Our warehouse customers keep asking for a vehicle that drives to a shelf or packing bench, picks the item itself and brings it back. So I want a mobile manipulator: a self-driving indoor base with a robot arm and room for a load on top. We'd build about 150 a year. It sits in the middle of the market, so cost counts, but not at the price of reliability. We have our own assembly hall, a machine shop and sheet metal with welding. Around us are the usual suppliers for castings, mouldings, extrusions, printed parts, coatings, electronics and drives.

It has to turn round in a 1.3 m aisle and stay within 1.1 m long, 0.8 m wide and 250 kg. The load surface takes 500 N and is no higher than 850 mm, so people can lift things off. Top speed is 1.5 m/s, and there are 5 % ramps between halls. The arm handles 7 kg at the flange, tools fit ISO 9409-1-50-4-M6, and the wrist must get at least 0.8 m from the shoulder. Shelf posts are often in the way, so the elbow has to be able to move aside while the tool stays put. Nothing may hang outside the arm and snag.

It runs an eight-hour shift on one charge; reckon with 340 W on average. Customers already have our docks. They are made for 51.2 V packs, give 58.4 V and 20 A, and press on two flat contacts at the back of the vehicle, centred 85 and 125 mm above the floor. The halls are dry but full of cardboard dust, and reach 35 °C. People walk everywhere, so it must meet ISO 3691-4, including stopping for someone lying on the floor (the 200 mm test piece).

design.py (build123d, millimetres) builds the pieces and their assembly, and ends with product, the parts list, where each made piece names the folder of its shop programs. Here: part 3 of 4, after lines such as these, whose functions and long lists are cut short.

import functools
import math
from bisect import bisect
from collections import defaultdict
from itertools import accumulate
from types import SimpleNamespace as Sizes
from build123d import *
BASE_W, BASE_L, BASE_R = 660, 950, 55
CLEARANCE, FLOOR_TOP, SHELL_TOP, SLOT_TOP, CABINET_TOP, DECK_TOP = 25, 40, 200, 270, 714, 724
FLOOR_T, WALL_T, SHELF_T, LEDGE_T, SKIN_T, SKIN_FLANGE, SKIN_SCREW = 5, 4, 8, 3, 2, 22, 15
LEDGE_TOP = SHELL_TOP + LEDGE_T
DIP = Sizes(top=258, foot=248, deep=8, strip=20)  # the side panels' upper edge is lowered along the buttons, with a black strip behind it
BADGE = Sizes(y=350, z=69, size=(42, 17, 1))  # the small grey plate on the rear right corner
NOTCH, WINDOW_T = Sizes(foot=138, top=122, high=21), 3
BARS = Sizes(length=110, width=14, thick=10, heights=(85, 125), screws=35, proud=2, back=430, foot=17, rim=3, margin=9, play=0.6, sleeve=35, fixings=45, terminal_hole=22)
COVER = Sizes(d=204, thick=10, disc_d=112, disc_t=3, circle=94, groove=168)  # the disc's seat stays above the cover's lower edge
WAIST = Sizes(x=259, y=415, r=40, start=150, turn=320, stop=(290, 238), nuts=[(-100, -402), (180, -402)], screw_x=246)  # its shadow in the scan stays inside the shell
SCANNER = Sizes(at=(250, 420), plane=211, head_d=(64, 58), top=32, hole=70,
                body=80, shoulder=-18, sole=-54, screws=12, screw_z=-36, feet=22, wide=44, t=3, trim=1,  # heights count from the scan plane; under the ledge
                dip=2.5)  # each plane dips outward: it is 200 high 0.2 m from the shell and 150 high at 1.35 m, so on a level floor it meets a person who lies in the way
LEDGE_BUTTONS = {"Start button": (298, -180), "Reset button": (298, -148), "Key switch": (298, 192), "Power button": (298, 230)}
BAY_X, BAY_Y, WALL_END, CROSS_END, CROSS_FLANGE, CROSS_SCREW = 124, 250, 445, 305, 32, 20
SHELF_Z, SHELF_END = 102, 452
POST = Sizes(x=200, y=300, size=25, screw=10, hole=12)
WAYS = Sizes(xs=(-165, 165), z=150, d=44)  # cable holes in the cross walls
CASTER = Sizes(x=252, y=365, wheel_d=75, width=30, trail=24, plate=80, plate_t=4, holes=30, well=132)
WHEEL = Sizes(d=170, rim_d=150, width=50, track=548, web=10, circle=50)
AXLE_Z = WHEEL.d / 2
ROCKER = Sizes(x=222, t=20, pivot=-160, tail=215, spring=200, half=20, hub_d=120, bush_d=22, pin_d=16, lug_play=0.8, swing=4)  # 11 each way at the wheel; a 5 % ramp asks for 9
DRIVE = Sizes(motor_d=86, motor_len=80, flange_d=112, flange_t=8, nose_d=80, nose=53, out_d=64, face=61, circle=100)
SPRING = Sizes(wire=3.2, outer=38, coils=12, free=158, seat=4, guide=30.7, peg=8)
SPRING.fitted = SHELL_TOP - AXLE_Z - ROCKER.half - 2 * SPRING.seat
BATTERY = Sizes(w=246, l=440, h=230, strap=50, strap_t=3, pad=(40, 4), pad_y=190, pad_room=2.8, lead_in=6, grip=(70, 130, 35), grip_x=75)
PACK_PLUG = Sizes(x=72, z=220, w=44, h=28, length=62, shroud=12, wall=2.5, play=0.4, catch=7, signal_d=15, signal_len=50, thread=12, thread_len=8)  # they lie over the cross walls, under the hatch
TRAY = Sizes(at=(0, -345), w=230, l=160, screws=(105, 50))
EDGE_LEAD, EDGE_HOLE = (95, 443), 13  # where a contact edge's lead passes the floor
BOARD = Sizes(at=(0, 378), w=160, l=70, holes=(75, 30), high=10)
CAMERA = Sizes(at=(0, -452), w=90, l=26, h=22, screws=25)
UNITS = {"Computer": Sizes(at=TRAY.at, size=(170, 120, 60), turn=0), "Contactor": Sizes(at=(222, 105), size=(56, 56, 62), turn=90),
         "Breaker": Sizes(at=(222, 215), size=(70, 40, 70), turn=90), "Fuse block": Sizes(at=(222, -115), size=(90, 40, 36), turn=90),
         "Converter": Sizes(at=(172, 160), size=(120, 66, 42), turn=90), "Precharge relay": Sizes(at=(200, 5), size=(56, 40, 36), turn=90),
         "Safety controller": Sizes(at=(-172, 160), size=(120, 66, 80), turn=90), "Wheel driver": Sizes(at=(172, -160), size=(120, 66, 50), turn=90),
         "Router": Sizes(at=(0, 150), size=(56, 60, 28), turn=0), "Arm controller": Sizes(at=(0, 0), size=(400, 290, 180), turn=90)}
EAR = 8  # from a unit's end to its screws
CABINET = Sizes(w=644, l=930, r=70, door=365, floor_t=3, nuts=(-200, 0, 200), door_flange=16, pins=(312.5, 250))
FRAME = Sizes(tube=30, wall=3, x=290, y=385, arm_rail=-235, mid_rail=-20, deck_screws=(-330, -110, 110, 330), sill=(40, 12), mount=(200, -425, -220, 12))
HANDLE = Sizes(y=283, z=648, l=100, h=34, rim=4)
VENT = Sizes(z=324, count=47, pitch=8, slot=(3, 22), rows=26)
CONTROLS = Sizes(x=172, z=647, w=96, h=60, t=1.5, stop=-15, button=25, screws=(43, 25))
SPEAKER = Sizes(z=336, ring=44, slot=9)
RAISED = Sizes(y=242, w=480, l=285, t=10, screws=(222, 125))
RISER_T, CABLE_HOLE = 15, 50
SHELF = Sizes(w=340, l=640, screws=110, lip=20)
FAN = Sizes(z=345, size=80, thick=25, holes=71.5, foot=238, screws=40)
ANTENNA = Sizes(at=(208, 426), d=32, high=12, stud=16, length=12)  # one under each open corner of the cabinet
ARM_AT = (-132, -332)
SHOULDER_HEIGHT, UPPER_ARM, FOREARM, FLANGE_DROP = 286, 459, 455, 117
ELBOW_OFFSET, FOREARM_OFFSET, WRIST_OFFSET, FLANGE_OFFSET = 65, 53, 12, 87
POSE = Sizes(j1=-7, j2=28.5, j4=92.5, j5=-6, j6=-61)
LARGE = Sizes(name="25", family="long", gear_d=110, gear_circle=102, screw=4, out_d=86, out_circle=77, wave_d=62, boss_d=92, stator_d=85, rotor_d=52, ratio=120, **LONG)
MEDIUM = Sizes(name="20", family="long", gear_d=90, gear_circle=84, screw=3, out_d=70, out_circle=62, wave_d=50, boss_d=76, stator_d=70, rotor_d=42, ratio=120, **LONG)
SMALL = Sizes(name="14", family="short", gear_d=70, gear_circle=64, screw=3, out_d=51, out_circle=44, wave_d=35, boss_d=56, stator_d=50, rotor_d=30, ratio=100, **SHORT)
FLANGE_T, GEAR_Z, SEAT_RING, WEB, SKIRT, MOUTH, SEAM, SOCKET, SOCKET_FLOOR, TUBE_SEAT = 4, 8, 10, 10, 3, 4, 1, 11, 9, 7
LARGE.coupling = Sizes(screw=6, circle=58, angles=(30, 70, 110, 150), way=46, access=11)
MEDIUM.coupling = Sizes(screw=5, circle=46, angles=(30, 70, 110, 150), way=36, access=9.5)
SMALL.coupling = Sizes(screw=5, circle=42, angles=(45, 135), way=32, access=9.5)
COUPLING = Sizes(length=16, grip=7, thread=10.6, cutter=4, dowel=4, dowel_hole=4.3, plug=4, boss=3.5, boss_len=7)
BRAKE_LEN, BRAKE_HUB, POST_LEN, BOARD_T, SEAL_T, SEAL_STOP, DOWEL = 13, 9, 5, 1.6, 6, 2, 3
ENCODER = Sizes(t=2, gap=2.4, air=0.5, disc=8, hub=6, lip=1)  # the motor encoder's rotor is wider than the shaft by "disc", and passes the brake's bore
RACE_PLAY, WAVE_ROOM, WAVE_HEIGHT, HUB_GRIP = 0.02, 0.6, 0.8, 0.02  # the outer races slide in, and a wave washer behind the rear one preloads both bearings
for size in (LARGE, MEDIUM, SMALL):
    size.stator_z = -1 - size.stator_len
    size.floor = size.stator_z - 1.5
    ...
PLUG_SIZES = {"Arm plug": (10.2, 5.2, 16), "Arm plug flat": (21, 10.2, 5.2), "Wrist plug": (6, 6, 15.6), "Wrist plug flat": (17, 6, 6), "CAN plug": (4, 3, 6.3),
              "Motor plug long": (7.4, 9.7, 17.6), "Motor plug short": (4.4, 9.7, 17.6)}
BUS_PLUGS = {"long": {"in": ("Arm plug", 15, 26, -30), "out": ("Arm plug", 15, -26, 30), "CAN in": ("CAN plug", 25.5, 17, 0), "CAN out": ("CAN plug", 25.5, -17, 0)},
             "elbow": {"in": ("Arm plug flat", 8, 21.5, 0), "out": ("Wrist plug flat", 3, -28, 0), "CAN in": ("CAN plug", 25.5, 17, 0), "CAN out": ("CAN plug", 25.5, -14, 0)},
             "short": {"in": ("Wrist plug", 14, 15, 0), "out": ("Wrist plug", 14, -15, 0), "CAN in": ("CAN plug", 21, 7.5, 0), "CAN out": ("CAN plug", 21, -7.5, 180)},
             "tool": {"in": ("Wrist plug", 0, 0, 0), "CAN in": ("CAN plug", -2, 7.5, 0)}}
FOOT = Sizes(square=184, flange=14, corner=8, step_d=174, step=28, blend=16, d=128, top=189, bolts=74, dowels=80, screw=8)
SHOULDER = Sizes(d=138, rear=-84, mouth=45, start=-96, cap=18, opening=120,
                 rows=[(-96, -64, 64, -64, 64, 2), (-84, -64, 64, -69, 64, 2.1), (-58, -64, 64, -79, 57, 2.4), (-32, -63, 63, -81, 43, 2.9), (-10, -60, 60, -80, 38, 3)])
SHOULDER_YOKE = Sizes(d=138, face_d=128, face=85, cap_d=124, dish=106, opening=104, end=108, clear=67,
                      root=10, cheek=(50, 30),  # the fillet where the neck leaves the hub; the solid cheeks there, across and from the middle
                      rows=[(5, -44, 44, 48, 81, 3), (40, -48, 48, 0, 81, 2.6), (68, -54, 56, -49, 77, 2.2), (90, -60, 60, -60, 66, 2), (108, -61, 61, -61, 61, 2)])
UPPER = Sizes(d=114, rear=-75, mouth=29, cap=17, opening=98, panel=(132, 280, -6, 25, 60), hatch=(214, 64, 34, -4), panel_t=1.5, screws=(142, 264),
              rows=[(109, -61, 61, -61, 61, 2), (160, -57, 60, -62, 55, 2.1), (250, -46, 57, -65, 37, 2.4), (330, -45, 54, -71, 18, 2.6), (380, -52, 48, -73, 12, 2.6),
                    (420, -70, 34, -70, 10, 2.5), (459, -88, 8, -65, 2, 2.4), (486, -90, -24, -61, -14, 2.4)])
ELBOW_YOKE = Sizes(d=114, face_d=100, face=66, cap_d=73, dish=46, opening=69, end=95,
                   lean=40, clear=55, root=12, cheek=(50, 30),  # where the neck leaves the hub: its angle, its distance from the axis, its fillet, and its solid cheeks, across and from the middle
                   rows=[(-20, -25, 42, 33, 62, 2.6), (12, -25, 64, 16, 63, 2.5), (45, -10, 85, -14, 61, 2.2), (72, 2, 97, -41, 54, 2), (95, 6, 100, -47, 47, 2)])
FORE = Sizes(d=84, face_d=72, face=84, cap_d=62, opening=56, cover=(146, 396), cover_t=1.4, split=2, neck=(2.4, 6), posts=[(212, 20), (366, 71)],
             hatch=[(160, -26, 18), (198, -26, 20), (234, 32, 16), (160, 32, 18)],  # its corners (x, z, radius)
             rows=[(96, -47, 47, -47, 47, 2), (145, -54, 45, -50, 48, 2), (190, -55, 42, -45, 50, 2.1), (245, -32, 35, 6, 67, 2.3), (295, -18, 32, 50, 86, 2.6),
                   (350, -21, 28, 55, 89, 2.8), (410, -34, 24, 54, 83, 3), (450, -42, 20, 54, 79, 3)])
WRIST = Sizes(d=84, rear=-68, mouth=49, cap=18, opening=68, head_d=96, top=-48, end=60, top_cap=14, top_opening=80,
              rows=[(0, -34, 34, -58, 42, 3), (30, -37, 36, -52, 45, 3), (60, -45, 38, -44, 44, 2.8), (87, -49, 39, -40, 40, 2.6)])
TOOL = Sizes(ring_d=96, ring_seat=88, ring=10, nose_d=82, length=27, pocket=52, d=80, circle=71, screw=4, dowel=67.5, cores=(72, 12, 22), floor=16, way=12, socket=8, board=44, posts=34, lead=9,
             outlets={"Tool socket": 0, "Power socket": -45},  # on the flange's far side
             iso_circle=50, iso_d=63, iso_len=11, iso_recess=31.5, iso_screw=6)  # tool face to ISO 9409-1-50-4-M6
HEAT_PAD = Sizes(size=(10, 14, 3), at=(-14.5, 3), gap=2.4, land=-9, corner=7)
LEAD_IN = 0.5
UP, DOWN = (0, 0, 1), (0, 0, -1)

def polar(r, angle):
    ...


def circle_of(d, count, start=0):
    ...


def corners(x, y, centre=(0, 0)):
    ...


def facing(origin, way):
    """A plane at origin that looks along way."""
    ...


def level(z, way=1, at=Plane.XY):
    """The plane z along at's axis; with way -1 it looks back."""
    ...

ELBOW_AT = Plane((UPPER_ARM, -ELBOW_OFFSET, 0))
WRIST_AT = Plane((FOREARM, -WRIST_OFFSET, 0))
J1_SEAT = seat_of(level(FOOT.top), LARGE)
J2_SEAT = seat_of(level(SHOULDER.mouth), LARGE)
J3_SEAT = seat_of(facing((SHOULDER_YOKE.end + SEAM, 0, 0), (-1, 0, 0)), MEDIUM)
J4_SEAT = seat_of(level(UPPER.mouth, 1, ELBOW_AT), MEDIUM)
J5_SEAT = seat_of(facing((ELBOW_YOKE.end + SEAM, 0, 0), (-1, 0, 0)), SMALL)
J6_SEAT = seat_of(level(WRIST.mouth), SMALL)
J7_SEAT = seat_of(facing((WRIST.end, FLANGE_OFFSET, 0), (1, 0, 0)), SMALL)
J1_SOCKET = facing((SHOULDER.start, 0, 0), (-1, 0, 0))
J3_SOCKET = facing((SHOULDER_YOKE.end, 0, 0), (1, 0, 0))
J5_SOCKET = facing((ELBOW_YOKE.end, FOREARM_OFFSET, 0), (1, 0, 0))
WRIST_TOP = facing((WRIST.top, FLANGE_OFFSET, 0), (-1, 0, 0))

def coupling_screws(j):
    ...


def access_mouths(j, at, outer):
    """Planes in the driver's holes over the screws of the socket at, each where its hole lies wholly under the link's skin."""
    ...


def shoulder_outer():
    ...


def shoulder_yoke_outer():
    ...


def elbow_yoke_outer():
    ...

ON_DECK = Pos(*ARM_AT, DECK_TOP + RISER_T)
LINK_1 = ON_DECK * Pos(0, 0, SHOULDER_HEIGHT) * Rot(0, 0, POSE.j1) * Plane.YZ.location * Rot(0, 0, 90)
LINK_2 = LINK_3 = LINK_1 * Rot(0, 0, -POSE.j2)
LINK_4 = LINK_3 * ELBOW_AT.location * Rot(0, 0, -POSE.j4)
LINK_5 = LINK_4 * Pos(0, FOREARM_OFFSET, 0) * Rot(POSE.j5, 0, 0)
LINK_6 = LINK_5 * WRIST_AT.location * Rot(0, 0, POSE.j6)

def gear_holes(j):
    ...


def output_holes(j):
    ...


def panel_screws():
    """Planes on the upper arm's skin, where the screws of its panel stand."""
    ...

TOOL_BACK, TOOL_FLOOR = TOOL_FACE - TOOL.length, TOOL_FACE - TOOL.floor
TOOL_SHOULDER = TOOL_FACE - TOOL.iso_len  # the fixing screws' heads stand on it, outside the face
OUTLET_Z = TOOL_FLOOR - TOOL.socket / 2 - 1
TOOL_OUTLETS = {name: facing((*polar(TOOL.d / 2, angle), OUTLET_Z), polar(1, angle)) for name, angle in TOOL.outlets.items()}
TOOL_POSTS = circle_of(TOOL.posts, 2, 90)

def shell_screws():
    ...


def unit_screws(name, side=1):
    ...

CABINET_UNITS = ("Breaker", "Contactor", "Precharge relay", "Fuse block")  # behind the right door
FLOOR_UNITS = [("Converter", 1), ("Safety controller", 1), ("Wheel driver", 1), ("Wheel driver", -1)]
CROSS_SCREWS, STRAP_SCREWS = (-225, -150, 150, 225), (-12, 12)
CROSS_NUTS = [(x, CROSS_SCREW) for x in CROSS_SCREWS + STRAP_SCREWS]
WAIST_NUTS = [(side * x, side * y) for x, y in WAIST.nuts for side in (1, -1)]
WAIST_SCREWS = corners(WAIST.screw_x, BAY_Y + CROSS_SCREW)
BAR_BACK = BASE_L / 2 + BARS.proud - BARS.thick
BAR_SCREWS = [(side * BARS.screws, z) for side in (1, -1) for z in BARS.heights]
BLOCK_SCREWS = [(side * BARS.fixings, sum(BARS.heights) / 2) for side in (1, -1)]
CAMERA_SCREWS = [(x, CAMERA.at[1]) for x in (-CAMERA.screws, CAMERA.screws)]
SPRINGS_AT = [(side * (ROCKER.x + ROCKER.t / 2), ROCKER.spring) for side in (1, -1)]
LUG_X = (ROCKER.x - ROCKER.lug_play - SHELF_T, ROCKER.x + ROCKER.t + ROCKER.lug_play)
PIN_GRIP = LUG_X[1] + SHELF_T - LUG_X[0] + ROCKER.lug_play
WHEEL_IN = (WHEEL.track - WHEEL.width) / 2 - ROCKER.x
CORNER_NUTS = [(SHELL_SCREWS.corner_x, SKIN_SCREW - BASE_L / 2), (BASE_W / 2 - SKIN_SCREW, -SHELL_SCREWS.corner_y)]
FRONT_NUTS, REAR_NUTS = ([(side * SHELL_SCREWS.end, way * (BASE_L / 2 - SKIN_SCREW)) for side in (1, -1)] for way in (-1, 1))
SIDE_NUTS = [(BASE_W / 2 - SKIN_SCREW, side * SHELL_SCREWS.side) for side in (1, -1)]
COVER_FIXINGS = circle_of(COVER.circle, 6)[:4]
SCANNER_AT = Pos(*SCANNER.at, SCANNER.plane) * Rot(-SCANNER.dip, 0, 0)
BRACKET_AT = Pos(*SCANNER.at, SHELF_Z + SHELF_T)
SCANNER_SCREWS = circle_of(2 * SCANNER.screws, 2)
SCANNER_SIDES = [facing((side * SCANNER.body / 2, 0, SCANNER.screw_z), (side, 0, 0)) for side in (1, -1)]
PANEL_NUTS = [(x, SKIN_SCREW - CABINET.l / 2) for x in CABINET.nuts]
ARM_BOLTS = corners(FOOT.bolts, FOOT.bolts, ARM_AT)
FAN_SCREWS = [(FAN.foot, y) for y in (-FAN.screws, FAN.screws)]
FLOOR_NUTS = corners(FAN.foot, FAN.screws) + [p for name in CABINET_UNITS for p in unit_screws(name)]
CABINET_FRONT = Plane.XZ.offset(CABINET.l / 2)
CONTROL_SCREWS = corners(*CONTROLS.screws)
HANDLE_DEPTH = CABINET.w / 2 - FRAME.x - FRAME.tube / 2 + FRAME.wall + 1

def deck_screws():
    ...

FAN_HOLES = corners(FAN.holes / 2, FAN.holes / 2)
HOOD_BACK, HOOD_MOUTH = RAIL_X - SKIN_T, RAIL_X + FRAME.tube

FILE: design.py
# ---------------------------------------------------------------- where every copy stands, and how it gets there
PLACES, BODIES, SCREWS = defaultdict(list), defaultdict(list), {}
JOINS, JOINTS, COUPLES, DRIVES, STOPS, SPRINGS, ORDER = [], [], [], [], [], [], []
SCREW_NAMES = {"ISO4762": "Cap screw", "ISO7380": "Button screw", "ISO10642": "Countersunk screw", "TAPPING": "Tapping screw"}


def xyz(v):
    return [round(a, 4) for a in Vector(v)]

def placed(where):
    return where.location if isinstance(where, Plane) else where


def axis_of(where, way=1):
    return xyz(Plane(placed(where)).z_dir * way)


def put(piece, where, body="base"):
    PLACES[piece].append(placed(where))
    BODIES[body].append(f"{piece}-{len(PLACES[piece])}")
    return BODIES[body][-1]


def step(copies, way, travel):
    return {"put": [copies] if isinstance(copies, str) else list(copies), "from": list(way), "travel": travel}


def group(name, steps, way, travel):
    return [{"group": name, "steps": steps}, step("@" + name, way, travel)]


def join(how, copy, *others):
    JOINS.extend([copy, other, how] for other in others)
    return copy


def screws(kind, d, length, where, points=((0, 0),), body="base", clear=4):
    """Sets screws with their heads on the face where, and gives the step that drives them."""
    name = f"{SCREW_NAMES[kind]} {'' if kind == 'TAPPING' else 'M'}{d}x{length}"
    SCREWS[name] = (kind, d, length)
    return step([put(name, placed(where) * Pos(*p), body) for p in points], axis_of(where), length + clear)


def clinch(sheet, d, where, points):
    """Presses clinch nuts into the face where of a sheet, and gives the step."""
    return step([join("press", put(f"Clinch nut M{d}", placed(where) * Pos(*p)), sheet) for p in points], axis_of(where), 6)


def flange_nuts(panel, at, points, z0=FLOOR_TOP, z1=SHELL_TOP):
    return [{"put": [panel]}, clinch(panel, 4, at * Pos(0, 0, z0 + SKIN_T), points), clinch(panel, 4, at * level(z1 - SKIN_T, -1).location, under(points))]


def hinge(name, on, moves, where, **more):
    JOINTS.append({"name": name, "type": "hinge", "on": on, "moves": moves, "at": xyz(placed(where).position), "axis": axis_of(where), **more})


def half_turn(side):
    return Rot(0, 0, 90 - 90 * side)


def under(points):
    return [(x, -y) for x, y in points]


def build_chassis():
    floor = put("Floor plate", Pos(0, 0, FLOOR_TOP - FLOOR_T))
    walls = [join("weld", put("Long wall", half_turn(s) * Plane.YZ.offset(BAY_X).location * Pos(0, FLOOR_TOP)), floor) for s in (1, -1)]
    cross = [join("weld", put("Cross wall", half_turn(s) * Pos(0, BAY_Y, FLOOR_TOP)), floor, *walls) for s in (1, -1)]
    shelves, posts = [], []
    for x, y in corners(1, 1):
        flipped = Pos(0, 0, SHELF_T) * Rot(0, 180, 0) if x != y else Pos()
        shelves.append(join("weld", put("Caster shelf", Pos(x * CASTER.x, y * CASTER.y, SHELF_Z) * half_turn(y) * flipped), walls[x < 0], cross[y < 0]))
        posts.append(join("weld", put("Post", Pos(x * POST.x, y * POST.y, SHELF_Z + SHELF_T)), shelves[-1]))
    lugs = [join("weld", put("Pivot lug", facing((min(s * x, s * (x + SHELF_T)), ROCKER.pivot, AXLE_Z), (1, 0, 0))), floor, cross[1]) for s in (1, -1) for x in LUG_X]
    backing = join("weld", put("Contact plate", Pos()), floor, *walls)
    ORDER.extend([{"put": [floor]}, step(walls, UP, 170), step(backing, UP, 70)])
    for s, wall in zip((1, -1), cross):
        nuts = clinch(wall, 6, half_turn(s) * Pos(0, BAY_Y) * level(SHELL_TOP - WALL_T, -1).location, under(CROSS_NUTS))
        ORDER.extend(group(f"cross wall {s}", [{"put": [wall]}, nuts], UP, 170))
    ORDER.extend([step(shelves[::2], (0, 1, 0), 220), step(shelves[1::2], (0, -1, 0), 220), step(posts, UP, 110), step(lugs, UP, 170)])  # MAG fillets
    for s, wall in zip((1, -1), cross):
        places = [half_turn(s) * facing((x, BAY_Y, WAYS.z), (0, -1, 0)).location for x in WAYS.xs]
        ORDER.append(step([join("snap", put("Grommet", p), wall) for p in places], (0, -s, 0), 12))
    ORDER.append(step([join("snap", put("Floor grommet", Pos(s * EDGE_LEAD[0], -s * EDGE_LEAD[1], FLOOR_TOP)), floor) for s in (1, -1)], UP, 12))


def build_casters():
    for k, (x, y) in enumerate(corners(CASTER.x, CASTER.y), 1):
        axle = facing((x, y + CASTER.trail, CASTER.wheel_d / 2), (1, 0, 0))
        parts = [put("Caster plate", Pos(x, y)), put("Caster fork", Pos(x, y), f"fork {k}"), put("Caster wheel", axle, f"caster wheel {k}")]
        hinge(f"swivel {k}", "base", f"fork {k}", Pos(x, y, SHELF_Z - 10))
        hinge(f"caster {k}", f"fork {k}", f"caster wheel {k}", axle)
        ORDER.extend([step(parts, DOWN, 110), screws("ISO4762", 8, 12, Pos(x, y) * level(SHELF_Z - CASTER.plate_t, -1).location, corners(CASTER.holes, CASTER.holes))])


def build_wheel(side, name):
    r, arm, wheel = ROCKER, f"{name} rocker", f"{name} wheel"
    out, x = (side, 0, 0), side * (r.x + r.t / 2)
    plate, drive = facing((x - r.t / 2, 0, AXLE_Z), (1, 0, 0)).location, facing((side * r.x, 0, AXLE_Z), out).location
    pivot = facing((x, r.pivot, AXLE_Z), out).location
    rocker = put("Rocker", plate, arm)
    bush = join("press", put("Pivot bush", pivot * Pos(0, 0, -(r.t + r.lug_play) / 2), arm), rocker)
    seat = join("press", put("Spring seat", Pos(x, r.spring, AXLE_Z + r.half), arm), rocker)
    case, output = put("Wheel drive", drive, arm), put("Wheel drive output", drive, wheel)
    hub_ = put("Wheel hub", drive, wheel)
    tyre = join("glue", put("Tyre", drive * Pos(0, 0, WHEEL_IN), wheel), hub_)
    buffer = put("Buffer", Pos(x, r.spring, FLOOR_TOP))
    ORDER.append(step(buffer, UP, 20))
    ORDER.extend(group(f"{name} drive", [
        {"put": [rocker]}, step(bush, out, 25), step(seat, UP, 10), step([case, output], (-side, 0, 0), 70),
        screws("ISO4762", 6, 20, drive * level(-DRIVE.flange_t, -1).location, circle_of(DRIVE.circle, 6), arm),
        *group(f"{name} wheel", [{"put": [hub_]}, step(tyre, out, 55)], out, 45),
        screws("ISO4762", 6, 20, drive * Pos(0, 0, DRIVE.face + WHEEL.web), circle_of(WHEEL.circle, 6), wheel)], UP, 280))
    head = facing((side * (LUG_X[1] + SHELF_T), r.pivot, AXLE_Z), out).location
    clip = put("Pin clip", head * Pos(0, 0, -PIN_GRIP - 1.33) * Rot(0, 0, -90 * side))
    spring = put("Wheel spring", Pos(x, r.spring, AXLE_Z + r.half + SPRING.seat))
    ORDER.extend([step(put("Pivot pin", head), out, 45), step(clip, UP, 25), step(spring, UP, 45)])
    hinge(arm, "base", arm, facing((x, r.pivot, AXLE_Z), (1, 0, 0)), range=[-r.swing, r.swing])  # the downward half is used only over a dip, or on a stand
    hinge(wheel, arm, wheel, facing((side * WHEEL.track / 2, 0, AXLE_Z), (1, 0, 0)))
    DRIVES.append({"joint": wheel, "by": [case, output], "rated": 22, "peak": 60, "speed": 1020, "brake": True})
    SPRINGS.append({"copy": spring, "from": [arm, [x, r.spring, AXLE_Z + r.half + SPRING.seat]], "to": ["base", [x, r.spring, SHELL_TOP - SPRING.seat]]})
    STOPS.append({"joint": arm, "at": -r.swing, "between": [rocker, buffer]})
    return arm, seat


def mount_unit(name, where, length=8):
    ORDER.extend([step(put(name, where), axis_of(where), 40), screws("ISO7380", 4, length, where * Pos(0, 0, 3), circle_of(UNITS[name].size[0] + 2 * EAR, 2), clear=40)])


def build_electrics():
    b, strap = BATTERY, put("Battery strap", Pos(0, 0, SHELL_TOP))
    pads = [join("glue", put("Battery pad", Pos(0, side * b.pad_y, FLOOR_TOP + b.h + b.pad_room - b.pad[1])), strap) for side in (1, -1)]
    pack, p = put("Battery", Pos(0, 0, FLOOR_TOP)), PACK_PLUG
    ORDER.extend([step(pack, UP, 240), *group("strap", [{"put": [strap]}, step(pads, DOWN, 10)], UP, 90),
                  screws("ISO4762", 6, 12, level(SHELL_TOP + b.strap_t), corners(STRAP_SCREWS[1], BAY_Y + CROSS_SCREW)),
                  step([join("snap", put("Battery plug", Pos(side * p.x, b.l / 2, p.z)), pack) for side in (1, -1)], (0, 1, 0), 30),
                  step(put("Signal plug", facing((p.x, p.thread_len - p.shroud - b.l / 2, p.z), (0, -1, 0))), (0, -1, 0), 20)])
    for name, side in FLOOR_UNITS:
        unit = UNITS[name]
        mount_unit(name, Pos(side * unit.at[0], unit.at[1], FLOOR_TOP) * Rot(0, 0, unit.turn))
    tray = Pos(*TRAY.at, FLOOR_TOP)
    ORDER.extend([step(put("Electrical tray", tray), UP, 60), screws("ISO7380", 4, 6, tray * Pos(0, 0, SKIN_T), corners(*TRAY.screws))])
    mount_unit("Computer", tray * Pos(0, 0, SKIN_T), 10)
    mount_unit("Router", Plane.XZ.offset(BAY_Y + WALL_T).location * Pos(*UNITS["Router"].at))
    board = Pos(*BOARD.at, FLOOR_TOP + BOARD.high)
    ORDER.extend([step([put("Standoff", Pos(*p, FLOOR_TOP)) for p in corners(*BOARD.holes, BOARD.at)], UP, 12), step(put("Distribution board", board), UP, 40),
                  screws("ISO7380", 3, 6, board * Pos(0, 0, BOARD_T), corners(*BOARD.holes))])
    below = level(FLOOR_TOP - FLOOR_T, -1)
    ORDER.extend([step(put("Depth camera", Pos(*CAMERA.at, FLOOR_TOP)), UP, 40), screws("ISO7380", 4, 10, below, under(CAMERA_SCREWS))])
    back = Plane.XZ.offset(BARS.sleeve - BAR_BACK).location  # the sleeves keep the clamping force and the current out of the plastic
    contacts = [{"put": [put("Contact block", Pos())]}, step([put("Charging bar", facing((0, BAR_BACK, z), (0, 1, 0))) for z in BARS.heights], (0, 1, 0), 15),
                step([put("Terminal sleeve", back * Pos(*p, -BARS.sleeve)) for p in BAR_SCREWS], (0, -1, 0), 40), step([put("Washer M4", back * Pos(*p)) for p in BAR_SCREWS], (0, -1, 0), 6),
                screws("ISO4762", 4, 40, back * Pos(0, 0, 0.8), BAR_SCREWS)]
    ORDER.extend([*group("charging contacts", contacts, (0, 1, 0), 60), screws("ISO4762", 5, 25, facing((0, BARS.back + BARS.foot, 0), (0, 1, 0)), under(BLOCK_SCREWS))])
    for side in (1, -1):
        s, foot, seat = SCANNER, half_turn(side) * BRACKET_AT, half_turn(side) * SCANNER_AT
        ORDER.extend([step(put("Scanner bracket", foot), UP, 100), screws("ISO4762", 5, 10, foot * Pos(0, 0, s.t), circle_of(2 * s.feet, 2)), step(put("Scanner", seat), UP, 60),
                      *[screws("ISO7380", 4, 10, seat * level(s.t, 1, face).location, SCANNER_SCREWS) for face in SCANNER_SIDES]])


def fit_button(name, where, wall, nut):
    """A panel button or an antenna, and the ring nut that clamps it from behind."""
    return [step(put(name, where), axis_of(where), 45), step(put(nut, placed(where) * level(-wall, -1).location), axis_of(where, -1), 40)]


def build_shells(rockers):
    """The ledge goes on with the chassis on a stand: the rockers hang, and two clamps draw it down the posts against the springs, 100 N each, until it is screwed."""
    for side in (1, -1):
        for hand, way in (("Right", 1), ("Left", -1)):
            at = half_turn(side)
            inward = (-way * side, side, 0)
            shell = put(f"{hand} corner", at)
            lens = join("glue", put(f"{hand} lens", at), shell)
            leds = join("glue", put("Light strip", at if way > 0 else at * Pos((BASE_L - BASE_W) / 2, (BASE_W - BASE_L) / 2) * Rot(0, 0, -90)), lens)
            ORDER.extend(group(f"{hand.lower()} corner {side}", [*flange_nuts(shell, at, [(way * x, y) for x, y in CORNER_NUTS]), step(lens, inward, 60), step(leds, inward, 40)], xyz(-Vector(inward)), 120))
        face = half_turn(side) * facing((BASE_W / 2, 0, AXLE_Z), (1, 0, 0)).location
        disc = face * Pos(0, 0, COVER.thick - 2)
        panel = put("Side panel", half_turn(side))
        backing = join("glue", put("Side strip", face * Pos(0, SHELL_TOP - 0.5 - DIP.strip / 2 - AXLE_Z, -SKIN_T - WINDOW_T)), panel)
        ORDER.extend(group(f"side {side}", [
            *flange_nuts(panel, half_turn(side), SIDE_NUTS), step(backing, (-side, 0, 0), 30),
            step(put("Wheel cover", face), (side, 0, 0), 20), screws("TAPPING", 2.9, 9.5, face * level(-SKIN_T, -1).location, under(COVER_FIXINGS)),
            step(put("Cover disc", disc), (side, 0, 0), 20), screws("TAPPING", 2.9, 9.5, disc * Pos(0, 0, COVER.disc_t), circle_of(COVER.circle, 6, 30))], (side, 0, 0), 60))
    ORDER.append(step(join("glue", put("Rating plate", facing((BASE_W / 2, BADGE.y, BADGE.z), (1, 0, 0))), "Left corner-2"), (1, 0, 0), 10))
    front = put("Front panel", Pos())
    window = join("glue", put("Camera window", Plane.XZ.offset(BASE_L / 2 - SKIN_T - WINDOW_T).location * Pos(0, FLOOR_TOP + NOTCH.high / 2 + 6.3)), front)
    ORDER.extend([*group("front", [*flange_nuts(front, Pos(), FRONT_NUTS), step(window, (0, 1, 0), 30)], (0, -1, 0), 60),
                  *group("rear", flange_nuts(put("Rear panel", Pos()), Pos(), REAR_NUTS), (0, 1, 0), 60),
                  screws("ISO7380", 4, 10, level(FLOOR_TOP - FLOOR_T, -1), shell_screws())])
    ORDER.extend(step(join("glue", put("Safety edge", half_turn(side)), "Floor plate-1"), (0, -side, 0), 220) for side in (1, -1))
    ledge = put("Ledge plate", Pos(0, 0, SHELL_TOP))
    parts = [{"put": [ledge]}, clinch(ledge, 4, level(SHELL_TOP, -1), under(WAIST_NUTS))]
    for (x, y), (arm, lower) in zip(SPRINGS_AT, rockers):
        upper = join("press", put("Spring seat", facing((x, y, SHELL_TOP), DOWN)), ledge)
        parts.append(step(upper, DOWN, 10))
        STOPS.append({"joint": arm, "at": ROCKER.swing, "between": [lower, upper]})
    for name, at in LEDGE_BUTTONS.items():
        parts += fit_button(name, Pos(*at, LEDGE_TOP), LEDGE_T, "Ring nut M16")
    ORDER.extend([*group("ledge", parts, UP, 120), screws("ISO7380", 4, 8, level(LEDGE_TOP), shell_screws()),
                  screws("ISO7380", 6, 12, level(LEDGE_TOP), [(x, side * (BAY_Y + CROSS_SCREW)) for x in CROSS_SCREWS for side in (1, -1)])])
    for side in (1, -1):
        face = half_turn(side) * facing((WAIST.x, *WAIST.stop), (1, 0, 0)).location
        parts = [{"put": [put("Slot cover", half_turn(side))]}, step(put("Stop plate", face), (side, 0, 0), 10), *fit_button("Stop button", face * Pos(0, 0, CONTROLS.t), SKIN_T + CONTROLS.t, "Ring nut M22")]
        foot = half_turn(side) * Pos(0, 0, LEDGE_TOP + SKIN_T)
        ORDER.extend([*group(f"slot cover {side}", parts, UP, 80), screws("ISO7380", 4, 8, foot, WAIST.nuts), screws("ISO7380", 4, 10, foot, WAIST_SCREWS[:2])])


def build_cabinet():
    c, f = CABINET, FRAME
    low, high, sill_top = SLOT_TOP + f.tube / 2, CABINET_TOP - f.tube / 2, SLOT_TOP + f.sill[1]
    lengthwise, crosswise = lambda x, z: Plane.XZ.location * Pos(x, z), lambda y, z: Plane.YZ.location * Pos(y, z)
    floor = put("Cabinet floor", Pos(0, 0, SLOT_TOP - c.floor_t))
    uprights = [join("weld", put("Upright", Pos(x, y, (SLOT_TOP + CABINET_TOP) / 2)), floor) for x, y in corners(f.x, f.y)]
    pairs = (uprights[:2], uprights[2:])
    bottoms = [join("weld", put("Bottom rail", lengthwise(s * f.x, low) * Rot(0, 0, -90 * s)), floor, *pair) for s, pair in zip((1, -1), pairs)]
    tops = [join("weld", put("Top rail", lengthwise(s * f.x, high)), *pair) for s, pair in zip((1, -1), pairs)]
    sills = [join("weld", put("Sill", Pos(0, s * POST.y, SLOT_TOP + f.sill[1] / 2)), floor, *bottoms) for s in (1, -1)]
    cross = [join("weld", put("Cross rail", crosswise(y, high - drop)), *ends)
             for y, drop, ends in ((-f.y, f.mount[3], uprights[1::2]), (f.arm_rail, f.mount[3], tops), (f.mid_rail, 0, tops), (f.y, 0, uprights[::2]))]
    mount = join("weld", put("Arm mount", Pos(*ARM_AT, CABINET_TOP - f.mount[3])), *cross[:2])
    tabs = [join("weld", put("Latch tab", half_turn(s) * facing((c.w / 2 - HANDLE_DEPTH - WALL_T, y, HANDLE.z), (1, 0, 0)).location), top) for s, top in zip((1, -1), tops) for y in (HANDLE.y, -HANDLE.y)]
    pins = [join("press", put("Dowel 4x8", Pos(*p, SLOT_TOP - c.floor_t)), floor) for p in corners(*c.pins)]
    rivets = [join("crimp", put("Rivet nut", Pos(x, y, CABINET_TOP)), tops[x < 0]) for x, y in deck_screws()]
    parts = [{"put": [floor]}, clinch(floor, 4, level(SLOT_TOP - c.floor_t, -1), under(FLOOR_NUTS)), step(bottoms, UP, 40), step(sills, UP, 40), step(uprights, UP, 40), step(tops, UP, 40),
             step(cross, UP, 50), step(mount, UP, 20), step(tabs, DOWN, 20), step(pins, DOWN, 10), step(rivets, UP, 20)]  # MAG fillets
    for side, name in ((1, "Cabinet front"), (-1, "Cabinet rear")):
        at = half_turn(side)
        panel = put(name, at)
        fittings = flange_nuts(panel, at, PANEL_NUTS, SLOT_TOP, CABINET_TOP)
        if side > 0:
            face = CABINET_FRONT.location * Pos(CONTROLS.x, CONTROLS.z)
            outside = face * Pos(0, 0, CONTROLS.t)
            fittings += [clinch(panel, 3, face * level(-SKIN_T, -1).location, CONTROL_SCREWS), step(put("Control plate", face), (0, -1, 0), 10), screws("ISO7380", 3, 6, outside, CONTROL_SCREWS),
                         *fit_button("Stop button", outside * Pos(CONTROLS.stop, 0), CONTROLS.t, "Ring nut M22"), *fit_button("Arm button", outside * Pos(CONTROLS.button, 0), CONTROLS.t, "Ring nut M16"),
                         step(join("glue", put("Speaker", facing((0, SKIN_T - c.l / 2, SPEAKER.z), (0, 1, 0))), panel), (0, 1, 0), 30)]
        parts += fit_button("Antenna", at * facing((*ANTENNA.at, SLOT_TOP - c.floor_t), DOWN).location, c.floor_t, "Ring nut M16")
        parts += [*group(name.lower(), fittings, (0, -side, 0), 120), screws("ISO7380", 4, 8, at * level(SLOT_TOP - c.floor_t, -1).location, under(PANEL_NUTS))]
    ORDER.extend([*group("cabinet", parts, UP, 60), screws("ISO4762", POST.screw, 30, level(sill_top), corners(POST.x, POST.y), clear=40)])
    shelf = put("Controller shelf", Pos(0, 0, sill_top))
    ORDER.extend([{"group": "shelf", "steps": [{"put": [shelf]}, clinch(shelf, 4, level(sill_top, -1), unit_screws("Arm controller"))]},
                  {"put": ["@shelf"], "path": [[0, 0, 30], [-520, 0, 0]]}, screws("ISO7380", 5, 12, level(sill_top + SKIN_T), corners(SHELF.screws, POST.y), clear=40)])
    controller = Pos(0, 0, sill_top + SKIN_T) * Rot(0, 0, 90)
    ORDER.extend([{"put": [put("Arm controller", controller)], "path": [[0, 0, 30], [-500, 0, 0]]},
                  screws("ISO7380", 4, 8, controller * Pos(0, 0, 3), circle_of(UNITS["Arm controller"].size[0] + 2 * EAR, 2))])
    for name in CABINET_UNITS:
        mount_unit(name, Pos(*UNITS[name].at, SLOT_TOP) * Rot(0, 0, UNITS[name].turn))
    for side in (1, -1):
        at = half_turn(side)
        face, bracket = at * facing((HOOD_BACK, 0, FAN.z), (-1, 0, 0)).location, put("Fan bracket", at)
        parts = [{"put": [bracket]}, clinch(bracket, 4, face * level(-SKIN_T, -1).location, under(FAN_HOLES[::3])),
                 step(put("Fan", face), (-side, 0, 0), 30), screws("ISO7380", 4, 30, face * Pos(0, 0, FAN.thick), FAN_HOLES[::3])]
        ORDER.extend([*group(f"fan bracket {side}", parts, UP, 110), screws("ISO7380", 4, 8, at * Pos(0, 0, SLOT_TOP + SKIN_T), FAN_SCREWS, clear=130)])
    top, raised = level(DECK_TOP), Pos(0, RAISED.y, DECK_TOP)
    ORDER.extend([step([put("Front deck", Pos(0, 0, CABINET_TOP)), put("Rear deck", Pos(0, 0, CABINET_TOP))], UP, 30), screws("ISO10642", 6, 25, top, deck_screws()),
                  screws("ISO10642", 4, 16, top, [(x, side * y) for x, y in PANEL_NUTS for side in (1, -1)]),
                  step(put("Raised plate", raised), UP, 20), screws("ISO10642", 5, 20, raised * Pos(0, 0, RAISED.t), corners(*RAISED.screws))])
    for side in (1, -1):
        at = half_turn(side)
        door, face = put("Door", at), at * facing((c.w / 2, 0, HANDLE.z), (1, 0, 0)).location
        mat = join("glue", put("Filter mat", at * facing((c.w / 2 - SKIN_T, 0, VENT.z), (-1, 0, 0)).location), door)
        ORDER.extend([{"group": f"door {side}", "steps": [{"put": [door]}, step(mat, (-side, 0, 0), 25), step(join("glue", put("Vent seal", at), door), (-side, 0, 0), 25)]},
                      {"put": [f"@door {side}"], "turn": {"at": [side * (c.w / 2 - 2 * SKIN_T), 0, SLOT_TOP + 2 * SKIN_T], "axis": [0, side, 0], "angle": 5}, "path": [[0, 0, 8], [60 * side, 0, 0]]},
                      step([join("snap", put("Door handle", face * Pos(y, 0)), door) for y in (HANDLE.y, -HANDLE.y)], (side, 0, 0), 30),
                      screws("ISO7380", 4, 6, face * Pos(0, 0, 2 - HANDLE_DEPTH), [(HANDLE.y, 0), (-HANDLE.y, 0)])])


SEATS = {"J1": ON_DECK * J1_SEAT.location, "J2": LINK_1 * J2_SEAT.location, "J3": LINK_3 * J3_SEAT.location, "J4": LINK_3 * J4_SEAT.location,
         "J5": LINK_5 * J5_SEAT.location, "J6": LINK_6 * J6_SEAT.location, "J7": LINK_6 * J7_SEAT.location}
OUTPUTS = {name: Plane(seat.position, x_dir=way, z_dir=Plane(seat).z_dir).location for (name, seat), way in zip(SEATS.items(), (  # each gear's output, clocked to the link that it carries
    Plane(LINK_1).y_dir, Plane(LINK_2).x_dir, Plane(LINK_2).y_dir, Plane(LINK_4).x_dir, Plane(LINK_4).y_dir, Plane(LINK_5).x_dir, Plane(LINK_6).y_dir))}
# Each axis: its cartridge, the bodies of the gear's case and output, its range from the pose, and rated torque, peak torque and speed
AXES = {"J1": (LARGE, "base", "link 1", (-179 - POSE.j1, 179 - POSE.j1), (140, 217, 75)),  # held to half speed, so that the arm can't tip the vehicle
        "J2": (LARGE, "link 1", "link 2", (POSE.j2 - 90, POSE.j2 + 90), (140, 217, 150)),
        "J3": (MEDIUM, "link 3", "link 2", (-179, 179), (64, 113, 150)),
        "J4": (MEDIUM, "link 3", "link 4", (POSE.j4 - 175, POSE.j4), (64, 113, 180)),
        "J5": (SMALL, "link 5", "link 4", (POSE.j5 - 179, POSE.j5 + 179), (14, 36, 230)),
        "J6": (SMALL, "link 6", "link 5", (-179 - POSE.j6, 179 - POSE.j6), (14, 36, 230)),
        "J7": (SMALL, "link 6", "link 7", (-179, 179), (14, 36, 230))}
BOARDS = {name: "elbow" if name == "J4" else j.family for name, (j, *_) in AXES.items()}
# Each brake holds its joint's greatest weight, and slips below the gear's peak: 182, 97 and 30 N m at the joint. Name, N m at the motor, grams
BRAKES = {"25": ("long", 1.5, 190), "20": ("medium", 0.8, 170), "14": ("short", 0.3, 70)}


def fit_plugs(board, where, kind, body):
    """The step that sets the bus plugs on a board."""
    return step([join("solder", put(piece, where * Pos(x, y, BOARD_T) * Rot(0, 0, angle), body), board) for piece, x, y, angle in BUS_PLUGS[kind].values()], axis_of(where), 8)


def build_joint(name, housing, flange_=None, hub_=None):
    """One cartridge in the link housing. Its output carries a flange that goes in with it, or the hub of a link that follows."""
    (j, fixed, turning, limits, rating), seat, out, number = AXES[name], SEATS[name], OUTPUTS[name], int(name[1])
    rotor, z, fwd, back = f"{name} rotor", lambda h: seat * Pos(0, 0, h), axis_of(seat), axis_of(seat, -1)
    size, family, moves = j.name, j.family, f"link {number}"
    motor = put(f"Motor housing {size}", seat, fixed)
    stator = join("glue", put(f"Stator {size}", z(j.stator_z), fixed), motor)
    adapter = put(f"Adapter {size}", seat, fixed)
    shaft = put(f"Motor shaft {family}", seat, rotor)
    magnets = join("glue", put(f"Rotor {size}", z(j.stator_z), rotor), shaft)
    races = {end: [join("press", put(f"{end} inner race {family}", z(h), rotor), shaft), put(f"{end} outer race {family}", z(h), fixed)] for end, h in (("Front", 1), ("Rear", j.floor - j.rear[2]))}
    join("glue", races["Front"][1], adapter)
    washer = put(f"Wave washer {family}", z(j.floor - j.rear[2] - WAVE_ROOM), fixed)
    gear = [put(f"Gear case {size}", seat, fixed), put(f"Gear output {size}", out, turning), join("press", put(f"Wave generator {size}", z(j.wave[0]), rotor), shaft)]
    brake = [put(f"Brake {BRAKES[size][0]}", seat, fixed), join("press", put(f"Brake hub {BRAKES[size][0]}", seat, rotor), shaft)]
    shaft_seal = join("press", put(f"Shaft seal {family}", z(j.seal_z), fixed), adapter)
    tube_seal = join("press", put(f"Tube seal {family}", z(j.shaft_end + j.tube_bearing[2] + LEAD_IN), rotor), shaft)
    steady = [join("glue", put(f"Tube outer race {family}", z(j.shaft_end), rotor), shaft), put(f"Tube inner race {family}", z(j.shaft_end), turning)]
    dowel = join("press", put("Dowel 3x8", out * Pos(j.out_circle / 2, 0, j.face - 4), turning), gear[1])
    board = seat * level(j.board_z, -1).location
    driver = put(f"Driver board {BOARDS[name]}", board, fixed)
    phases = join("solder", put(f"Motor plug {family}", seat * Pos(-j.lead_r, 0, j.board_z), fixed), driver)
    reader = join("glue", put(f"Encoder stator {family}", z(j.board_z), fixed), driver)
    parts = [{"put": [motor]}, step(washer, fwd, 45), step(stator, fwd, 35),
             *group(f"{name} shaft", [{"put": [shaft]}, step(magnets, back, 55), step(races["Rear"], back, 30), step(races["Front"], fwd, 30)], fwd, 60),
             step(adapter, fwd, 30), step(shaft_seal, fwd, 25), step(brake, back, 25), step(gear, fwd, 25), step(dowel, fwd, 8), step(tube_seal, back, 15), step(steady, back, 15),
             step(join("glue", put(f"Motor encoder {family}", z(j.shaft_end), rotor), shaft), back, 8),
             *group(f"{name} board", [{"put": [driver]}, fit_plugs(driver, board, BOARDS[name], fixed), step(phases, fwd, 8), step(reader, fwd, 25)], back, 22),
             screws("ISO4762", j.post_screw, 25, board * Pos(0, 0, BOARD_T), circle_of(j.post_circle, 3), fixed)]
    # The cable tube goes in last, from behind, so that its bearing holds it on the axis while the compound in its seat sets
    tube = put(f"Cable tube {family}", seat, turning)
    closing = [screws("ISO4762", j.screw, 16, out * Pos(0, 0, j.face + WEB), output_holes(j), turning), step(tube, back, 130),
               step(join("press", put(f"Output encoder {family}", z(j.magnet_z), turning), tube), back, 10)]
    carrier, after = put(flange_, out, turning) if flange_ else hub_, []
    join("glue", tube, carrier)
    if name == "J7":
        after = [*group("flange hub", [{"put": [carrier]}, step(join("glue", put("Flange ring", z(j.face + MOUTH + SEAM), turning), carrier), back, 110)], fwd, 100), *closing]
    elif flange_:
        pin = join("press", put("Dowel 4x8", out * Pos(j.coupling.circle / 2, 0, j.face + MOUTH + SEAM + SOCKET - 4), turning), carrier)
        parts += [*group(f"{name} flange", [{"put": [carrier]}, step(pin, fwd, 8)], fwd, 20), *closing]
    steps = [*group(f"{name} cartridge", parts, fwd, 120), screws("ISO4762", j.screw, 35 if family == "long" else 30, z(GEAR_Z + j.case_len), gear_holes(j), fixed),
             step(join("press", put(f"Joint seal {size}", z(j.face + MOUTH - SEAL_T), fixed), housing), fwd, 30), *after]
    hinge(name, turning if fixed == moves else fixed, moves, z(j.face), range=list(limits))
    hinge(rotor, fixed, rotor, z(j.stator_z / 2))
    COUPLES.append({"follows": rotor, "drive": name, "ratio": (j.ratio + 1) * (-1 if fixed == moves else 1), "between": [gear[2], gear[1]], "unit": True})
    DRIVES.append({"joint": name, "by": [stator, magnets], **dict(zip(("rated", "peak", "speed"), rating)), "brake": True})
    return Sizes(steps=steps, closing=closing, fwd=fwd, back=back)


def couple(name, link, frame, at, outer):
    """The steps that screw a link, which stands at frame, to a roll joint's flange through the holes in its far wall, and plug these."""
    j, _, turning, *_ = AXES[name]
    heads, mouths = frame * level(-SOCKET - COUPLING.grip, -1, at).location, access_mouths(j, at, outer)
    reach = round(max(-at.to_local_coords(mouth.origin).Z for mouth in mouths))
    plugs = [join("press", put(f"Hole plug {j.coupling.access}", frame * level(-COUPLING.plug, 1, mouth).location, turning), link) for mouth in mouths]
    return [screws("ISO4762", j.coupling.screw, COUPLING.length, heads, coupling_screws(j), turning, clear=reach), step(plugs, axis_of(heads), 20)]


def build_tool():
    """The steps that fit the tool flange with its sockets and board."""
    seat, link = SEATS["J7"], "link 7"
    floor, back = seat * level(TOOL_FLOOR, -1).location, axis_of(seat, -1)
    at = floor * Pos(0, 0, BOARD.high)
    tool, board = put("Tool flange", seat, link), put("Tool board", at, link)
    pad = join("glue", put("Thermal pad", at * Pos(*HEAT_PAD.at, -HEAT_PAD.gap), link), tool)
    return [{"put": [tool]}, step(join("glue", put("Sealing plug", seat * Pos(0, 0, TOOL_FLOOR), link), tool), back, 30),
            *[{"put": [join("glue", put(name, seat * outlet.location, link), tool)], "path": [axis_of(seat * outlet.location, -26), axis_of(seat, -20)]} for name, outlet in TOOL_OUTLETS.items()],
            step([put("Standoff", floor * Pos(*p), link) for p in TOOL_POSTS], back, 25), step(pad, back, 25),
            *group("tool board", [{"put": [board]}, fit_plugs(board, at, "tool", link)], back, 10),
            screws("ISO7380", 3, 6, at * Pos(0, 0, BOARD_T), TOOL_POSTS, link)]


def cap(name, link, where, body):
    return step(join("snap", put(name, where, body), link), axis_of(where), 20)

def build_arm():
    dowels = [join("press", put("Dowel 6x12", ON_DECK * Pos(*p, -6)), "Riser-1") for p in circle_of(2 * FOOT.dowels, 2)]
    foot, shoulder, yoke, upper = put("Foot", ON_DECK), put("Shoulder", LINK_1, "link 1"), put("Shoulder yoke", LINK_2, "link 2"), put("Upper arm", LINK_3, "link 3")
    elbow, fore, wrist = put("Elbow yoke", LINK_4, "link 4"), put("Forearm", LINK_5, "link 5"), put("Wrist", LINK_6, "link 6")
    j1, j2, j3, j4 = build_joint("J1", foot, "Output flange 25"), build_joint("J2", shoulder, hub_=yoke), build_joint("J3", upper, "Output flange 20"), build_joint("J4", upper, hub_=elbow)
    j5, j6, j7 = build_joint("J5", fore, "Output flange 14"), build_joint("J6", wrist, hub_=fore), build_joint("J7", wrist, "Flange hub")
    inward = xyz(-Plane(LINK_3).y_dir), xyz(-Plane(LINK_5).y_dir)
    ORDER.extend([
        step(put("Riser", Pos(*ARM_AT, DECK_TOP)), UP, 20), step(dowels, UP, 12), step(foot, UP, 20), screws("ISO10642", FOOT.screw, 50, level(DECK_TOP + RISER_T + FOOT.flange), ARM_BOLTS),
        *j1.steps, step(shoulder, UP, 25), *couple("J1", shoulder, LINK_1, J1_SOCKET, shoulder_outer()), *j2.steps,
        *group("upper arm", [{"put": [upper]}, *j3.steps, *j4.steps, step(yoke, j3.fwd, 25), *couple("J3", yoke, LINK_2, J3_SOCKET, shoulder_yoke_outer())], j2.fwd, 160), *j2.closing,
        *group("forearm", [{"put": [fore]}, *j5.steps, step(elbow, j5.fwd, 25), *couple("J5", elbow, LINK_4, J5_SOCKET, elbow_yoke_outer())], j4.fwd, 120), *j4.closing,
        *group("wrist", [{"put": [wrist]}, *j6.steps, *j7.steps], j6.back, 100), *j6.closing,
        step(join("press", put("Dowel 3x8", SEATS["J7"] * Pos(*polar(TOOL.circle / 2, TOOL.dowel), TOOL_BACK - 4), "link 7"), "Flange hub-1"), j7.fwd, 8),
        *group("tool flange", build_tool(), j7.fwd, 25), screws("ISO4762", TOOL.screw, 25, SEATS["J7"] * Pos(0, 0, TOOL_SHOULDER), circle_of(TOOL.circle, 4, 22.5), "link 7", clear=12),
        step(put("Arm panel", LINK_3, "link 3"), inward[0], 20), *[screws("ISO7380", 3, 5, LINK_3 * level(-0.5, 1, place).location, body="link 3") for place in panel_screws()],
        step(put("Forearm cover", LINK_5, "link 5"), inward[1], 75), screws("ISO4762", 3, 12, LINK_5 * level(6 - FORE.split, 1, Plane.XZ).location, FORE.posts, "link 5", clear=70),
        cap("Shoulder rear cap", shoulder, LINK_1 * level(SHOULDER.rear, -1).location, "link 1"), cap("Shoulder cap", yoke, LINK_2 * Pos(0, 0, SHOULDER_YOKE.face), "link 2"),
        cap("Elbow rear cap", upper, LINK_3 * level(UPPER.rear, -1, ELBOW_AT).location, "link 3"), cap("Elbow cap", elbow, LINK_4 * Pos(0, 0, ELBOW_YOKE.face), "link 4"),
        cap("Wrist cap", fore, LINK_5 * level(FORE.face, 1, WRIST_AT).location, "link 5"), cap("Wrist rear cap", wrist, LINK_6 * level(WRIST.rear, -1).location, "link 6"),
        cap("Wrist top cap", wrist, LINK_6 * WRIST_TOP.location, "link 6")])


def build_all():
    build_chassis()
    build_casters()
    rockers = [build_wheel(1, "right"), build_wheel(-1, "left")]
    build_electrics()
    build_shells(rockers)
    build_cabinet()
    build_arm()


# ---------------------------------------------------------------- cables
def cable(d, *legs, finish="black rubber"):
    """A cable along straight runs with round bends. Each leg is a body and the corners that are fast to it."""
    stops = [(body_, Vector(p)) for body_, *points in legs for p in points]
    runs = [b[1] - a[1] for a, b in zip(stops, stops[1:])]
    through = [(stops[0][0], stops[0][1], runs[0])]
    for k, (u, v) in enumerate(zip(runs, runs[1:]), 1):
        room = min(u.length / (1 if k == 1 else 2), v.length / (1 if k == len(runs) - 1 else 2))
        reach = min(4 * d * math.tan(math.radians(u.get_angle(v)) / 2), room)
        through += [(stops[k][0], stops[k][1] - u.normalized() * reach, u), (stops[k][0], stops[k][1] + v.normalized() * reach, v)]
    through.append((stops[-1][0], stops[-1][1], runs[-1]))
    kept = [p for k, p in enumerate(through) if k == len(through) - 1 or (k == 0 or (p[1] - through[k - 1][1]).length > 1) and (p[1] - through[-1][1]).length > 1]
    return {"d": d, "finish": finish, "through": [[body_, xyz(p), xyz(way.normalized())] for body_, p, way in kept]}


def on(frame, *points):
    return [(frame * Pos(*p)).position for p in points]


def plug(name, which, out=0):
    """The point where a lead leaves the "in" or "out" plug of a joint's board, or so far further on."""
    j, (piece, x, y, _) = AXES[name][0], BUS_PLUGS[BOARDS[name]][which]
    length, _, high = PLUG_SIZES[piece]
    if piece.endswith("flat"):
        return on(SEATS[name], (x + (length / 2 + out) * (-1 if which == "in" else 1), -y, j.board_z - BOARD_T - 4))[0]
    return on(SEATS[name], (x, -y, j.board_z - BOARD_T - high - out))[0]


def through_joint(name, which="out"):
    """From a plug on a joint's board, round into its cable tube, and along that to the output."""
    j, fixed, turning, *_ = AXES[name]
    if BOARDS[name] == "elbow":
        crest = j.tube_z - ENCODER.lip - 11.5
        way = [plug(name, which, 22), *on(SEATS[name], (36, -10, crest))]
    else:
        way, crest = [plug(name, which, 3 * j.cable)], j.board_z - BOARD_T - PLUG_SIZES[BUS_PLUGS[BOARDS[name]][which][0]][2] - 3 * j.cable
    return [(fixed, plug(name, which), *way, *on(SEATS[name], (0, 0, crest))), (turning, *on(SEATS[name], (0, 0, j.face - TUBE_SEAT)))]


def reverse(legs):
    return [(body_, *points[::-1]) for body_, *points in legs[::-1]]


def arm_cables():
    front = -UNITS["Arm controller"].size[0] / 2
    elbow_in = BUS_PLUGS["elbow"]["in"][2]
    tool_board = TOOL_FLOOR - BOARD.high
    bus = [cable(5, ("base", (ARM_AT[0], front, 420), (*ARM_AT, 420), (*ARM_AT, DECK_TOP + 22), plug("J1", "in", 18), plug("J1", "in"))),
           cable(5, *through_joint("J1"), ("link 1", *on(LINK_1, (-71, 0, 0), (-71, 0, -44), (-45, -8, -56), (-25, -18, -83)), plug("J2", "in", 17.4), plug("J2", "in"))),
           cable(5, *through_joint("J2"), ("link 2", *on(LINK_2, (0, 0, 68), (68, 0, 61), (83, 0, 50), (83, 0, 0))), *reverse(through_joint("J3", "in"))),
           cable(5, ("link 3", plug("J3", "out"), plug("J3", "out", 20), *on(LINK_3, (330, 5, -25), (392, -22, -38)), *on(SEATS["J4"], (-42, 12, -22), (-40, -elbow_in, -24)), plug("J4", "in", 37.5), plug("J4", "in"))),
           cable(3.5, *through_joint("J4"), ("link 4", *on(LINK_4, (0, 0, 48), (38, 38, 46), (68, FOREARM_OFFSET, 28), (68, FOREARM_OFFSET, 0))), *reverse(through_joint("J5", "in"))),
           cable(3.5, ("link 5", plug("J5", "out"), plug("J5", "out", 6), *on(LINK_5, (224, 12, 6), (255, 10, 46), (300, 8, 68), (345, 3, 78.5), (378, 0, 78.3), (420, -7, 68), (FOREARM, -WRIST_OFFSET, 68))),
                 *reverse(through_joint("J6", "in"))),
           cable(3.5, ("link 6", plug("J6", "out"), plug("J6", "out", 13), *on(LINK_6, (-11, 19, -61), (-10, 29, -41), (-10, 54, -18), (-51, 58, -8)), plug("J7", "in", 13), plug("J7", "in"))),
           cable(3.5, *through_joint("J7"), ("link 7", *on(SEATS["J7"], (0, 0, tool_board - BOARD_T - PLUG_SIZES["Wrist plug"][2])))),
           *[cable(3, ("link 7", *on(SEATS["J7"], (TOOL.lead, polar(TOOL.lead, angle)[1], tool_board + 2), (*polar((TOOL.pocket - 10) / 2, angle), OUTLET_Z)))) for angle in TOOL.outlets.values()]]
    for name, (j, fixed, *_) in AXES.items():
        coil, plugged = polar(j.brake_d / 2 - 2.5, 155), j.board_z + PLUG_SIZES[f"Motor plug {j.family}"][2]
        header = Vector(j.encoder_plug[0], -j.encoder_plug[1] - 3)
        rim = (header - (0, 4)).normalized() * ((j.shaft[1] + ENCODER.disc) / 2)
        bus += [cable(1.5, (fixed, *on(SEATS[name], *[(p.X, p.Y, j.board_z + 1) for p in (rim, header)]))),
                cable(j.leads, (fixed, *on(SEATS[name], (2.5 - j.lead_r, 0, j.stator_z), (-j.lead_r, 0, plugged))), finish="red rubber"),
                cable(1.5, (fixed, *on(SEATS[name], (*coil, j.back - BRAKE_LEN), (*coil, j.board_z))), finish="blue rubber")]
    return bus


# Plugs of the distribution board, from its middle
PLUGS = {"supply": (60, -23), "computer": (36, -23), "arm logic": (12, -23), "wheel logic": (-12, -23), "safety": (-36, -23), "fans": (-60, -23),
         "right lights": (30, 23), "left lights": (-30, 23), "control": (0, 23)}


def top_of(name, dx=0, dy=0, side=1):
    unit = UNITS[name]
    floor = SLOT_TOP if name in CABINET_UNITS else FLOOR_TOP + SKIN_T * (name == "Computer")
    return side * unit.at[0] + dx, unit.at[1] + dy, floor + unit.size[2]
